Tyre fitters need one hand tool for clip-on wheel balance weights. Today they often change tools between pulling an old weight off, opening or tightening its spring clip, trimming a new lead weight to mass and knocking it onto the rim flange. We want a pair of wheel weight pliers with a built-in hammer that does all of this.

The tool is worked by one hand beside a balancing machine, all day, among oil, water and road dirt. It lies in a shallow tray on the balancer and has to work between the rim and nearby parts, so neither the tool nor its head can be bulky. Clips are bent from spring strip about 1 mm thick. Only lead weights are trimmed. Fitters squeeze with about 300 N, and sometimes with all their strength.

The maker is a pliers forge. It runs only one hardening step on each piece, and it has no dipping line for handles.

| Target or limit | Value |
| --- | --- |
| Yearly volume | 20,000 |
| Overall length, shut | at most 280 mm |
| Mass | at most 550 g |
| Head, striking face to jaw tip | at most 90 mm |
| Striking face | at least 15 mm across |
| Jaw opening | at least 20 mm |
| Thinnest clip strip the jaws must hold | 1 mm |
| Jaw force from a 300 N squeeze, on weights up to 12 mm across | at least 900 N |
| Trimming force from the same squeeze, anywhere on the edge, lead up to 6 mm thick | at least 1,100 N |
| Hardest squeeze without permanent bend | 500 N |
| Across the handles, shut | at most 50 mm |
| Finger room between the handles, shut | at least 12 mm |

The designer's answer:

Positions are measured from the pivot: x runs toward the handles, y toward the hammer, z through the thickness from the joint plane.

**1. Forces set the distances from the pivot**

The hand's centre sits at x = 170, and the longer grip ends at x = 208. For 900 N from 300 N the claw may stand at most 300 × 170 / 900 = 56.7 mm from the pivot. I put its point at 50 mm, which gives 1,020 N. For 1,100 N the cutting edge must end within 46 mm. It runs from 24.5 to 40.5 mm, so its weakest end gives 300 × 170 / 40.5 = 1,260 N.

The worst pivot load is a 500 N squeeze on lead at the blade's inner end: 500 × 170 / 24.5 − 500 = about 3.0 kN.

**2. Jaws across the handles, hammer opposite**

Jaws in line with the handles are the usual pliers layout. They leave the fitter to pull the clip off with a straight arm. With the jaws at right angles, swinging the handles levers the weight off, as a claw hammer draws a nail. The hammer then stands opposite the jaws: its face is at y = 32 and the jaw ends at y = −45, so the head is 77 mm high.

A separate hammer screwed to the head adds a joint that every blow works loose. I forge the hammer in one piece with the lever that is deeper beside the pivot, so the blow reaches the hand without crossing the rivet. It is 20 mm across, with a face crowned by 1 mm. Lying flat in its tray, the tool is about 21 mm high.

**3. Two 12 mm levers, halved at the joint**

A box joint supports the pivot on both sides, but one lever must be passed through the other and closed up hot. A lap joint only needs two ground faces, so I take that and accept 6 mm of steel in each lever at the joint.

The claw lever's shank is the weakest section. At x = 35 it is about 10.2 mm deep and 6 mm thick: 500 × 135 / (6 × 10.2² / 6) = about 650 MPa, a little more with its rounded edge. Hardened 42CrMo4 at 48 HRC yields at about 1,350 MPa. Levers 14 mm thick would add some 70 g and break the mass limit. At 10 mm the shank would see about 780 MPa, which spends fatigue life. The handles thin toward their ends, where bending is low.

The claw lever's joint face runs out into the full thickness through a 6 mm radius, because a step there would concentrate the bending.

**4. A pivot that riveting cannot lock**

A plain rivet squeezes both levers together as its tail is formed, so the joint comes out stiff or loose by luck. A screw can back out under hammering. I use a shoulder rivet. Its 9.45 mm shoulder seats on the hammer lever, and the 7.5 mm tail is spun over behind. The claw lever turns on the shoulder with 0.05 mm of play in the bore and 0.04 mm of end play. At 3.0 kN the tail's shear is 3,000 / 44 = 68 MPa. The load also sits about 3 mm off the joint plane, which bends the tail: 3,000 × 3 / 41 = about 220 MPa, more at its 0.2 mm root radius. The headed wire's yield must be confirmed against this before release; if it falls short, the tail must be thicker.

**5. Trimming lead without spreading the edges**

Two edges that meet head-on must line up and blunt each other. Here one blade, bevelled at 45° on its far side, slides past the claw lever's square edge.

Cutting pries the levers apart. The hammer lever's bearing pad therefore reaches about 13 mm past the pivot, away from the blade, as a heel. The tilt is 0.04 / 19 = 0.0021 rad, which parts the edges by 0.08 to 0.11 mm. A raised strip from the pad to the blade guides the claw lever past the edge.

**6. Holding, lifting and closing clips**

- **Claw and flat jaw:** the claw ends in a point 1 mm by 2 mm, sloped to lie flat on 1 mm strip. Shut, it stands 0.6 mm from the jaw, so it holds that strip. A finer point would enter a clip more easily, but 1,020 N on 0.5 mm² is about 2,000 MPa, above the steel's yield, and the tip would flatten. On 2 mm² the hardest squeeze gives 500 × 170 / 50 / 2 = 850 MPa.
- **Shut stop:** a tooth on the hammer lever meets a land on the claw lever at y = 6. This spares the point and keeps the grips apart.
- **Open stop:** the claw lever's back meets the hammer's foot at 31°.
- **Nose hook:** it thins to 1.6 mm at its point, to get under a clip's lip, beside a slot about 5 mm wide.
- **V notch:** it lies between two teeth, about 53 mm behind the pivot, and squeezes a clip's bend narrower. A scallop opposite the second tooth leaves room for the strip.

There is no return spring; the fingers open the tool.

**7. Grips without a dipping line**

Bare steel is slippery with oil. The grips are soft TPU sleeves with a 1.5 mm wall over the broad faces. Each is moulded 0.2 mm a side smaller than its handle, then stretched on and glued. Ribs sit in six shallow grooves in each handle.

**Making, at 20,000 a year**

- **Levers:** drop forged, since the volume pays for dies. This asks for 5° of draft, edges rounded 1.5 mm, ramps in place of steps, and about 1 mm of stock where faces fit. Joint faces, teeth, points and the hammer's face are milled. The levers are hardened right through and tempered to 48 HRC. Joint faces, bevel and the claw lever's bore are then ground. Phosphate holds oil against rust.
- **Rivet:** cold headed from 23MnB4 wire, ground on the shoulder and under the head, and blackened. It stays unhardened so that the tail can be spun.
- **Grips:** moulded on a core held at both ends. A 2 mm vent through the end nib holds the core and later lets air out.
- **Bought in:** bar, wire, TPU, glue and oil. There are no bought components.

**Assembly**

1. Lay the claw lever on the hammer lever, bores in line.
2. Push the rivet in from the claw lever's side until its shoulder seats.
3. Spin the tail over.
4. Glue the dry handles and push the warmed sleeves on until their ribs seat.
5. Oil the joint, work it free, and try the claw, blade and notch on a weight.

**Check against the brief**

| Target | Verdict |
| --- | --- |
| 20,000 a year | met by the choice of processes: about 80 tools a day over 250 working days is few for them |
| Length ≤ 280 mm | met, about 249 mm |
| Mass ≤ 550 g | met, about 494 g |
| Head ≤ 90 mm | met, 77 mm |
| Striking face ≥ 15 mm | met, about 17.5 mm inside the rounded edge |
| Opening ≥ 20 mm | met, 27 mm |
| Holds 1 mm strip | met, 0.6 mm gap |
| Jaw force ≥ 900 N | met, 1,020 N, also on 12 mm weights with the hand at x = 170 |
| Trimming force ≥ 1,100 N | met, 1,260 N at the weakest end |
| 500 N without permanent bend | met by calculation for the levers and the claw's point, to be tested; not yet shown for the rivet |
| Across handles ≤ 50 mm | met, about 45 mm |
| Finger room ≥ 12 mm | met, 14 mm |

**Weak spots and open points**

- Fully open, the handles span about 135 mm at the hand's centre. On large weights the hand must start nearer the pivot, with less force. At 12 mm the span is about 85 mm, and a hand nearer than x = 150 gives less than 900 N. Fitters with small hands must try this before the handles' spacing is fixed.
- Repeated 500 N squeezes will tire the claw lever where its joint face runs out. I estimate 250,000 of them, still to be tested.
- The claw's point is sized for its load, which makes it harder to slip into a tight clip than a finer one. It must still be tried there, and at 500 N on hard strip.
- One hardening step leaves the cutting edge at 48 HRC, like the rest. That is ample for lead but not for steel weights.
- The small end play keeps the cutter close, but leaves little room for dirt. Whether grit binds the joint stays open until it has been run in road dirt; if it does, the end play must grow. Even now the handle's end can rock by about 0.45 mm.
- The grips' thickness varies at corners and flanks, because the handles have forging draft and the sleeves' outsides hardly any.

design.py (build123d, millimetres) builds the pieces and their assembly, and ends with product, the parts list, where each made piece names the folder of its shop programs. Its other words: bodies: what moves as one, the first standing still; joins: how the copies of a body hold; joints: a tree, each at 0 in the pose drawn; holds_by: the pair that keeps a setting, or hand, or load; stops: copies that meet at the end of a range; order: each copy with the way it comes from, and how far; show: about six seconds of the product at work; stands: false if it is held, hung or bolted down; set: formed after fitting; yearly: how many are made in a year; spec: the ratings, loads, sizes and flows of such a product; tolerances: datums, sizes and fits that matter, by piece.

FILE: design.py
"""Wheel weight pliers: two forged levers on a shoulder rivet, with soft red grips."""
from functools import cache
from math import radians, tan

from build123d import *


# Every piece has its origin on the pivot, in the joint plane. Outlines are corners (x, y) or (x, y, radius).
FAR = 50  # sketches and cuts run out to here, clear of the head

# Both levers
HALF = 6  # half the thickness of the tool
DRAFT, EDGE = 5, 1.5  # of the forgings
RAMP_R, JAW_RAMP_R = 3, 5
STOCK = 1  # forged on the faces that fit
TAPER_FROM, TAPER_TO, END_HALF = 120, 212, 3.8  # the handles thin toward their ends
GROOVES, GROOVE_R, GROOVE_DEPTH = (90, 100, 110), 3, 0.4  # across both faces of a handle, they key its grip
JAW_END = -45
LAND = 6  # the first tooth shuts on the claw lever at this y

# Hammer lever
LAP = -0.5  # forged face round the raised pads
HAMMER_PARTING = LAP - EDGE
HAMMER_OUTLINE = [
    (-40.7, -17.5, 4), (-40.2, 9, 9), (-16.3, 9, 6), (-15.5, 23, 3), (4.5, 23, 3), (6, 8.5, 7),  # nose and neck
    (58, 8.5, 2.5), (62.5, -7, 16),  # stock for blade and teeth
    (110, -10.6, 200), (150, -10.8, 80), (168, -8.4, 30), (187.5, -11.8, 25), (203.8, -7.5, 2.8),  # handle, inside
    (206.7, -13, 2.8), (188, -20.5, 40), (120, -20.5, 300),  # handle, outside
    (-21.8, -11.6, 10), (-20.2, -46.5, 2.5), (-26.6, -46.5, 2.5), (-31.3, -35, 20), (-33.5, -17.5, 2)]  # flat jaw
JAW_RAMP, HAMMER_SHANK_RAMP, HAMMER_RAMP = (-24.5, JAW_END), (42, 48.5), (18.2, 24)  # foot and top
HAMMER_D, HAMMER_X, HAMMER_FACE = 20, -5.5, 31
HAMMER_CROWN = 1
PAD_D, PAD_HEEL = 20, 3  # bearing pad round the bore; its heel, opposite the blade, keeps the edges together
RIDE_BACK = 3.5  # a strip from that pad to the blade guides the claw lever past the edge
BLADE_FROM, BLADE_TO, BLADE_BACK = 24.5, 40.5, -0.5
BLADE_EDGE, BLADE_ANGLE = 7, 45  # edge, and its bevel on the far side
HOOK_SLOT = [(-33, -26), (-33, -12, 12), (-28, -2.8, 2.1), (-32.6, -0.6, 2.1), (-42, -20)]
HOOK_X, HOOK_Y, HOOK_Z = -34, -16, (LAP - HALF) / 2  # the hook, left of this x, thins toward its point at this y and z
HOOK_HALF, HOOK_ANGLE = 0.8, 12
JAW_TIP = [(-21.1, -23), (-22.6, JAW_END, 0.3), (-25.8, JAW_END, 0.3), (-32, -34.5)]
TEETH = [(BLADE_TO, 12), (BLADE_TO, 4.2, 1.5), (45, 4.2, 3), (47.3, LAND, 0.5), (49, LAND, 0.5),
         (52.8, -7, 1.3), (55.9, 7.5, 0.8), (61, -5, 15), (73, -7.4)]

# Claw lever
CLAW_PARTING = 1
CLAW_OUTLINE = [
    (-14.6, 12.2, 14), (130, 22.8, 400), (202, 20.7, 4.6), (202, 11.2, 4.6), (130, 13.2, 400),  # cheek and handle
    (70.5, 8, 8), (66, 4.3, 3), (45, 4.3, 100), (12.3, 2.5, 28),  # stock for land and counter edge
    (-5, -45.6, 8), (-23.5, -46.8, 2.2), (-23.5, -42, 2.2), (-11.6, -39.8, 4)]  # claw
CLAW_RAMP, CLAW_SHANK_RAMP = (-25, -41), (44.5, 50.5)  # on the far side
JOINT_X, JOINT_Y = 41.5, -23  # ends of the joint face
RUN_OUT_R = 6  # from the joint face into the shank's ramp, where the lever bends most
POINT_X, POINT_HALF, POINT_ANGLE, POINT_ROOT = -22, 1, 30, -34
POINT_LEAN = 0.08  # the point's end slopes with the flat jaw, to bear fully on 1 mm strip
CLAW_POINT = [(-5, JAW_END), (POINT_X, JAW_END), (POINT_X + POINT_LEAN, JAW_END + POINT_HALF), (-11.6, -41.3, 4.5),
              (-12.3, POINT_ROOT)]
SCALLOP = [(71, LAND), (59, LAND, 1.5), (55.8, 8.8, 3.2), (52.6, LAND, 1.5), (44, LAND, 50), (30, 5.2, 30), (16, -2.5)]

# Rivet
HEAD_D, HEAD_H, FLAT_D, CROWN_D, CROWN_H = 12.4, 4, 7.2, 5.4, 0.8
BORE_D, TAIL_D = 9.5, 7.5  # the claw lever runs on a shoulder
PLAY, END_PLAY = 0.05, 0.04  # between ground faces; the cutter's edges part by 0.1 at mid blade
ROOT_R, CHAMFER = 0.2, 0.2  # under the head and the shoulder, and in the bores there
SET_D, SET_H = 11.5, 3  # second head
SEAT, SHOULDER_R = HALF + END_PLAY, (BORE_D - PLAY) / 2

MOUTH, WALL, GRIP_EDGE, GRIP_DRAFT = 77.5, 1.3, 3.7, 1
STRETCH = 0.2  # a sleeve's bore lies so far inside its handle
HAMMER_NIB, CLAW_NIB = (208, -11.5), (204.2, 16)  # tips of the nibs at the grips' ends
NIB_D, NIB_BASE_D, NIB_L, NIB_R = 3, 6.4, 2.7, 0.4
VENT_D = 2  # through the nib: the core is held there, and the air leaves as the sleeve goes on

OPEN = 31  # degrees, until the claw lever's back meets the hammer; the point then stands 27 open
FLOOR = HAMMER_D / 2


def outline(corners):
    """A flat face with rounded corners."""
    with BuildSketch() as sketch:
        Polygon(*[c[:2] for c in corners], align=None)
        for x, y, radius in (c for c in corners if len(c) == 3):
            fillet(sketch.vertices().sort_by_distance((x, y, 0))[0], radius)
    face = sketch.face()
    return face if face.normal_at().Z > 0 else -face


def handle_side(wall=0):
    """Corners (x, z) of a handle's thickness: along its top, and back along its underside."""
    upper = [(TAPER_FROM, HALF + wall, 500), (TAPER_TO, END_HALF + wall)]
    return upper + [(x, -z, *radius) for x, z, *radius in reversed(upper)]


def rim(part):
    """The edges between the walls and the broad faces."""
    walls = part.faces().filter_by(lambda f: abs(f.normal_at().Z) < 0.2)
    broad = (part.faces() - walls).edges()
    return walls.edges().filter_by(lambda e: e in broad)


def drafted(face, parting, draft):
    """A thick plate of that outline, which narrows both ways from its parting."""
    with BuildPart() as plate:
        with BuildSketch(Plane.XY.offset(parting)):
            add(face)
        extrude(amount=1.5 * HALF, taper=draft)
        mirror(about=Plane.XY.offset(parting))
    return plate.part


def grooves(depth):
    with BuildPart() as rods:
        with Locations([(x, 0, side * (HALF + GROOVE_R - depth)) for x in GROOVES for side in (1, -1)]):
            Cylinder(GROOVE_R, 2 * FAR, rotation=(90, 0, 0))
    return rods.part


def forging(corners, parting, lap, jaw_ramp, shank_ramp, side):
    """A lever that is halved at the joint; its ramps rise on that side (1 or -1 in z)."""
    top = side * HALF
    with BuildPart() as lever:
        with BuildSketch(Plane.XZ):  # thickness along shank and handle
            add(outline([(-FAR, -top), (-FAR, lap), (shank_ramp[0], lap, RAMP_R), (shank_ramp[1], top, EDGE), *handle_side()[::side]]))
        extrude(amount=FAR, both=True)
        with BuildSketch(Plane.YZ):  # thickness along the jaw
            add(outline([(0, -top), (0, lap), (jaw_ramp[0], lap, JAW_RAMP_R), (jaw_ramp[1], top, JAW_RAMP_R), (-FAR, top), (-FAR, -top)]))
        extrude(amount=FAR, both=True)
        add(drafted(outline(corners), parting, DRAFT), mode=Mode.INTERSECT)
        fillet(rim(lever.part), EDGE)
        add(grooves(GROOVE_DEPTH), mode=Mode.SUBTRACT)
    return lever.part


def hammer_section(face=HAMMER_FACE):
    """Half section of the hammer, with its crowned face."""
    centre, corner = (0, face + HAMMER_CROWN), (HAMMER_D / 2, face)
    with BuildSketch() as section:
        with BuildLine():
            Polyline(centre, (0, 0), (HAMMER_D / 2, 0), corner)
            TangentArc(centre, corner, tangent=(1, 0))
        make_face()
        fillet(section.vertices().sort_by_distance(corner)[0], EDGE)
    return section.face()


def hammer_boss(face):
    """The round hammer, with its ramps down to the neck."""
    (foot, top), r = HAMMER_RAMP, HAMMER_D / 2
    run = (top - foot) / (r - LAP)
    with BuildPart() as boss:
        revolve(hammer_section(face), Axis.Y)
        with BuildSketch(Plane.YZ):
            add(outline([(foot - 4 * run, LAP - 4), (top + run, r + 1), (FAR, r + 1), (FAR, -r - 1), (top + run, -r - 1)]))
        extrude(amount=HAMMER_D, both=True, mode=Mode.INTERSECT)
        fillet(boss.edges().filter_by(GeomType.ELLIPSE), EDGE)
    return boss.part


def hammer_forging(stock=0):
    with BuildPart() as lever:
        add(forging(HAMMER_OUTLINE, HAMMER_PARTING, LAP, JAW_RAMP, HAMMER_SHANK_RAMP, 1))
        with Locations((HAMMER_X, 0)):
            add(hammer_boss(HAMMER_FACE + stock))
        feet = lever.edges().filter_by(Axis.X).filter_by_position(Axis.Y, HAMMER_RAMP[0] - 1, HAMMER_RAMP[0] + 1)
        fillet(feet.sort_by(SortBy.LENGTH)[-2:], EDGE)
        with BuildSketch(Plane.XY.offset(HAMMER_PARTING)):  # bearing pad, ride and blade pad
            SlotCenterPoint((-PAD_HEEL / 2, 0), (0, 0), PAD_D)
            with Locations((0, RIDE_BACK)):
                Rectangle(BLADE_FROM + 2 * EDGE, BLADE_EDGE + STOCK - RIDE_BACK, align=Align.MIN)
            with Locations((BLADE_FROM, BLADE_BACK)):
                RectangleRounded(BLADE_TO - BLADE_FROM, BLADE_EDGE + STOCK - BLADE_BACK, EDGE, align=Align.MIN)
        extrude(amount=stock - HAMMER_PARTING, taper=DRAFT)
    return lever.part


def claw_forging():
    return forging(CLAW_OUTLINE, CLAW_PARTING, -STOCK, CLAW_RAMP, CLAW_SHANK_RAMP, -1)


@cache
def make_hammer_lever():
    with BuildPart() as lever:
        add(hammer_forging())
        with BuildSketch():  # each cut is closed outside the lever
            add(outline([*HOOK_SLOT, (-FAR, -FAR)]))
            add(outline([*JAW_TIP, (-FAR, -FAR), (0, -FAR)]))
            add(outline([*TEETH, (2 * FAR, FAR)]))
        extrude(amount=2 * HALF, both=True, mode=Mode.SUBTRACT)
        y, reach = BLADE_EDGE + STOCK, (HALF + STOCK) / tan(radians(BLADE_ANGLE))
        with BuildSketch(Plane.XY.offset(-HALF)):  # the blade's bevel, running out at both ends
            SlotCenterPoint(((BLADE_FROM + BLADE_TO) / 2, y), (BLADE_TO, y), 2 * reach)
        extrude(amount=HALF + STOCK / 2, taper=90 - BLADE_ANGLE, mode=Mode.SUBTRACT)
        with BuildSketch(Plane.YZ.offset(HOOK_X)):  # the hook's two slopes
            for side in (1, -1):
                with Locations(Pos(HOOK_Y, HOOK_Z + side * HOOK_HALF) * Rot(Z=side * HOOK_ANGLE) * Pos(Y=side * HALF / 2)):
                    Rectangle(FAR / 2, HALF)
        extrude(amount=-FAR, mode=Mode.SUBTRACT)
        CounterSinkHole(TAIL_D / 2, TAIL_D / 2 + CHAMFER, counter_sink_angle=90)
    return lever.part


@cache
def make_claw_lever():
    with BuildPart() as lever:
        add(claw_forging())
        with BuildSketch(Plane.XZ.offset(-JOINT_Y)):  # joint face and its run-out
            add(outline([(-FAR, 0), (JOINT_X + RUN_OUT_R, 0, RUN_OUT_R), (JOINT_X + RUN_OUT_R, -FAR), (-FAR, -FAR)]))
        extrude(amount=-FAR, mode=Mode.SUBTRACT)
        with BuildSketch():
            add(outline([*CLAW_POINT, (-FAR, POINT_ROOT), (-FAR, -FAR), (0, -FAR)]))
            add(outline([*SCALLOP, (FAR, -FAR)]))
        extrude(amount=2 * HALF, both=True, mode=Mode.SUBTRACT)
        with BuildSketch(Plane.XZ.offset(-POINT_ROOT)):  # the point's two slopes
            with Locations(Pos(POINT_X, POINT_HALF) * Rot(Z=POINT_ANGLE)):
                Rectangle(FAR, HALF, align=(Align.CENTER, Align.MIN))
            mirror(about=Plane.XZ)
        extrude(amount=FAR, mode=Mode.SUBTRACT)
        with Locations((0, 0, HALF)):
            CounterSinkHole(BORE_D / 2, BORE_D / 2 + CHAMFER, counter_sink_angle=90)
    return lever.part


def rivet_head():
    """Half section of the domed head and its crown, from the axis to the rim."""
    flat, top = SEAT + HEAD_H, SEAT + HEAD_H + CROWN_H
    with BuildLine() as head:
        Line((0, top), (CROWN_D / 2 - CROWN_H, top))
        RadiusArc((CROWN_D / 2 - CROWN_H, top), (CROWN_D / 2, flat), CROWN_H)
        Line((CROWN_D / 2, flat), (FLAT_D / 2, flat))
        RadiusArc((FLAT_D / 2, flat), (HEAD_D / 2, SEAT), HEAD_D / 2)
    return head.line


def make_rivet():
    with BuildPart() as rivet:
        with BuildSketch(Plane.XZ):
            with BuildLine():
                add(rivet_head())
                FilletPolyline((HEAD_D / 2, SEAT), (SHOULDER_R, SEAT), (SHOULDER_R, 0), radius=ROOT_R)
                FilletPolyline((SHOULDER_R, 0), (TAIL_D / 2, 0), (TAIL_D / 2, -HALF), radius=ROOT_R)
                Line((TAIL_D / 2, -HALF), (SET_D / 2, -HALF))
                TangentArc((0, -HALF - SET_H), (SET_D / 2, -HALF), tangent=(1, 0))
                Line((0, -HALF - SET_H), (0, SEAT + HEAD_H + CROWN_H))
            make_face()
        revolve(axis=Axis.Z)
    return rivet.part


def handle(corners, grown, parting, draft):
    """A handle from the grip's mouth to its end, grown all round; its edges are still sharp."""
    plan = offset(outline(corners), grown)
    with BuildPart() as body:
        with BuildSketch(Plane.XZ):
            add(outline([(MOUTH, -HALF - grown), (MOUTH, HALF + grown), *handle_side(grown)]))
        extrude(amount=FAR, both=True)
        add(drafted(plan, parting, draft), mode=Mode.INTERSECT)
    return body.part


def grip_skin(corners, nib):
    """The outside of a grip, with the nib at its end."""
    with BuildPart() as skin:
        add(handle(corners, WALL, 0, GRIP_DRAFT))
        split(bisect_by=Plane.XY)
        fillet(rim(skin.part).filter_by(lambda e: e.center().X > MOUTH + 1 and e.center().Z > 1), GRIP_EDGE)
        fillet(skin.faces().sort_by(Axis.X)[0].edges().sort_by(Axis.Z)[1:], WALL / 2)
        mirror(about=Plane.XY)
        with Locations(nib):
            Cone(NIB_BASE_D / 2, NIB_D / 2, NIB_L, rotation=(0, 90, 0), align=(Align.CENTER, Align.CENTER, Align.MAX))
        fillet(skin.faces().sort_by(Axis.X)[-1].edges(), NIB_R)
    return skin.part


def grip_bore(corners, parting, nib):
    """The inside of a grip, with ribs for the handle's grooves, and the vent."""
    with BuildPart() as bore:
        add(handle(corners, -STRETCH, parting, DRAFT))
        fillet(rim(bore.part).filter_by(lambda e: e.center().X > MOUTH + 1), EDGE)
        add(grooves(GROOVE_DEPTH + STRETCH), mode=Mode.SUBTRACT)
        with Locations(nib):
            Cylinder(VENT_D / 2, 4 * NIB_L, rotation=(0, 90, 0))
    return bore.part


def make_hammer_grip():
    with BuildPart() as grip:
        add(grip_skin(HAMMER_OUTLINE, HAMMER_NIB))
        add(grip_bore(HAMMER_OUTLINE, HAMMER_PARTING, HAMMER_NIB), mode=Mode.SUBTRACT)
    return grip.part


def make_claw_grip():
    with BuildPart() as grip:
        add(grip_skin(CLAW_OUTLINE, CLAW_NIB))
        add(grip_bore(CLAW_OUTLINE, CLAW_PARTING, CLAW_NIB), mode=Mode.SUBTRACT)
    return grip.part


if __name__ == "__main__":
    pivot = Location((0, 0, FLOOR))
    assembly = Compound(children=[
        pivot * make_hammer_lever(),  # Hammer lever-1
        pivot * make_claw_lever(),  # Claw lever-1
        pivot * make_rivet(),  # Rivet-1
        pivot * make_hammer_grip(),  # Hammer grip-1
        pivot * make_claw_grip(),  # Claw grip-1
    ])

product = {
    "name": "Wheel weight pliers",
    "yearly": 20000,
    "pieces": {
        "Hammer lever": {"folder": "hammer_lever", "material": "alloy steel 42CrMo4", "finish": "blackened steel"},
        "Claw lever": {"folder": "claw_lever", "material": "alloy steel 42CrMo4", "finish": "blackened steel"},
        "Rivet": {"folder": "rivet", "material": "bolt steel 23MnB4", "finish": "blackened steel", "set": True},
        "Hammer grip": {"folder": "hammer_grip", "material": "TPU", "finish": "#ee3520 plastic"},
        "Claw grip": {"folder": "claw_grip", "material": "TPU", "finish": "#ee3520 plastic"}},
    "bodies": {"hammer": ["Hammer lever-1", "Hammer grip-1", "Rivet-1"], "claw": ["Claw lever-1", "Claw grip-1"]},
    "joins": [["Rivet-1", "Hammer lever-1", "stake"],
              ["Hammer grip-1", "Hammer lever-1", "glue"], ["Claw grip-1", "Claw lever-1", "glue"]],
    "joints": [{"name": "open", "type": "hinge", "on": "hammer", "moves": "claw", "at": [0, 0, FLOOR], "axis": [0, 0, 1],
                "range": [0, OPEN], "holds_by": "hand"}],
    "stops": [{"joint": "open", "at": end, "between": ["Claw lever-1", "Hammer lever-1"]} for end in (0, OPEN)],
    # the sleeves go on warm, over dry phosphate; only then is the head oiled
    "order": [{"put": ["Hammer lever-1"]}, {"put": ["Claw lever-1"], "from": [0, 0, 1], "travel": 30},
              {"put": ["Rivet-1"], "from": [0, 0, 1], "travel": 30},
              {"put": ["Hammer grip-1", "Claw grip-1"], "from": [1, 0, 0], "travel": 135}],
    "show": [{"move": {"open": angle}, "seconds": 1.5} for angle in (OPEN, 0, OPEN / 2, 0)],
    "stands": False,  # held in the hand
    "tolerances": {  # these two sizes set the end play
        "Claw lever": {"datums": [[0, BORE_D, 0]], "features": [{"at": [0, (BORE_D + HEAD_D) / 4, HALF], "place": 0.01}]},
        "Rivet": {"datums": [[0, (BORE_D + HEAD_D) / 4, SEAT]], "features": [{"at": [0, (BORE_D + TAIL_D) / 4, 0], "place": 0.01}]}},
    "spec": {"size": [250, 77, None], "grams": 494, "loads": [{"joint": "open", "newtons": 500}]},
}
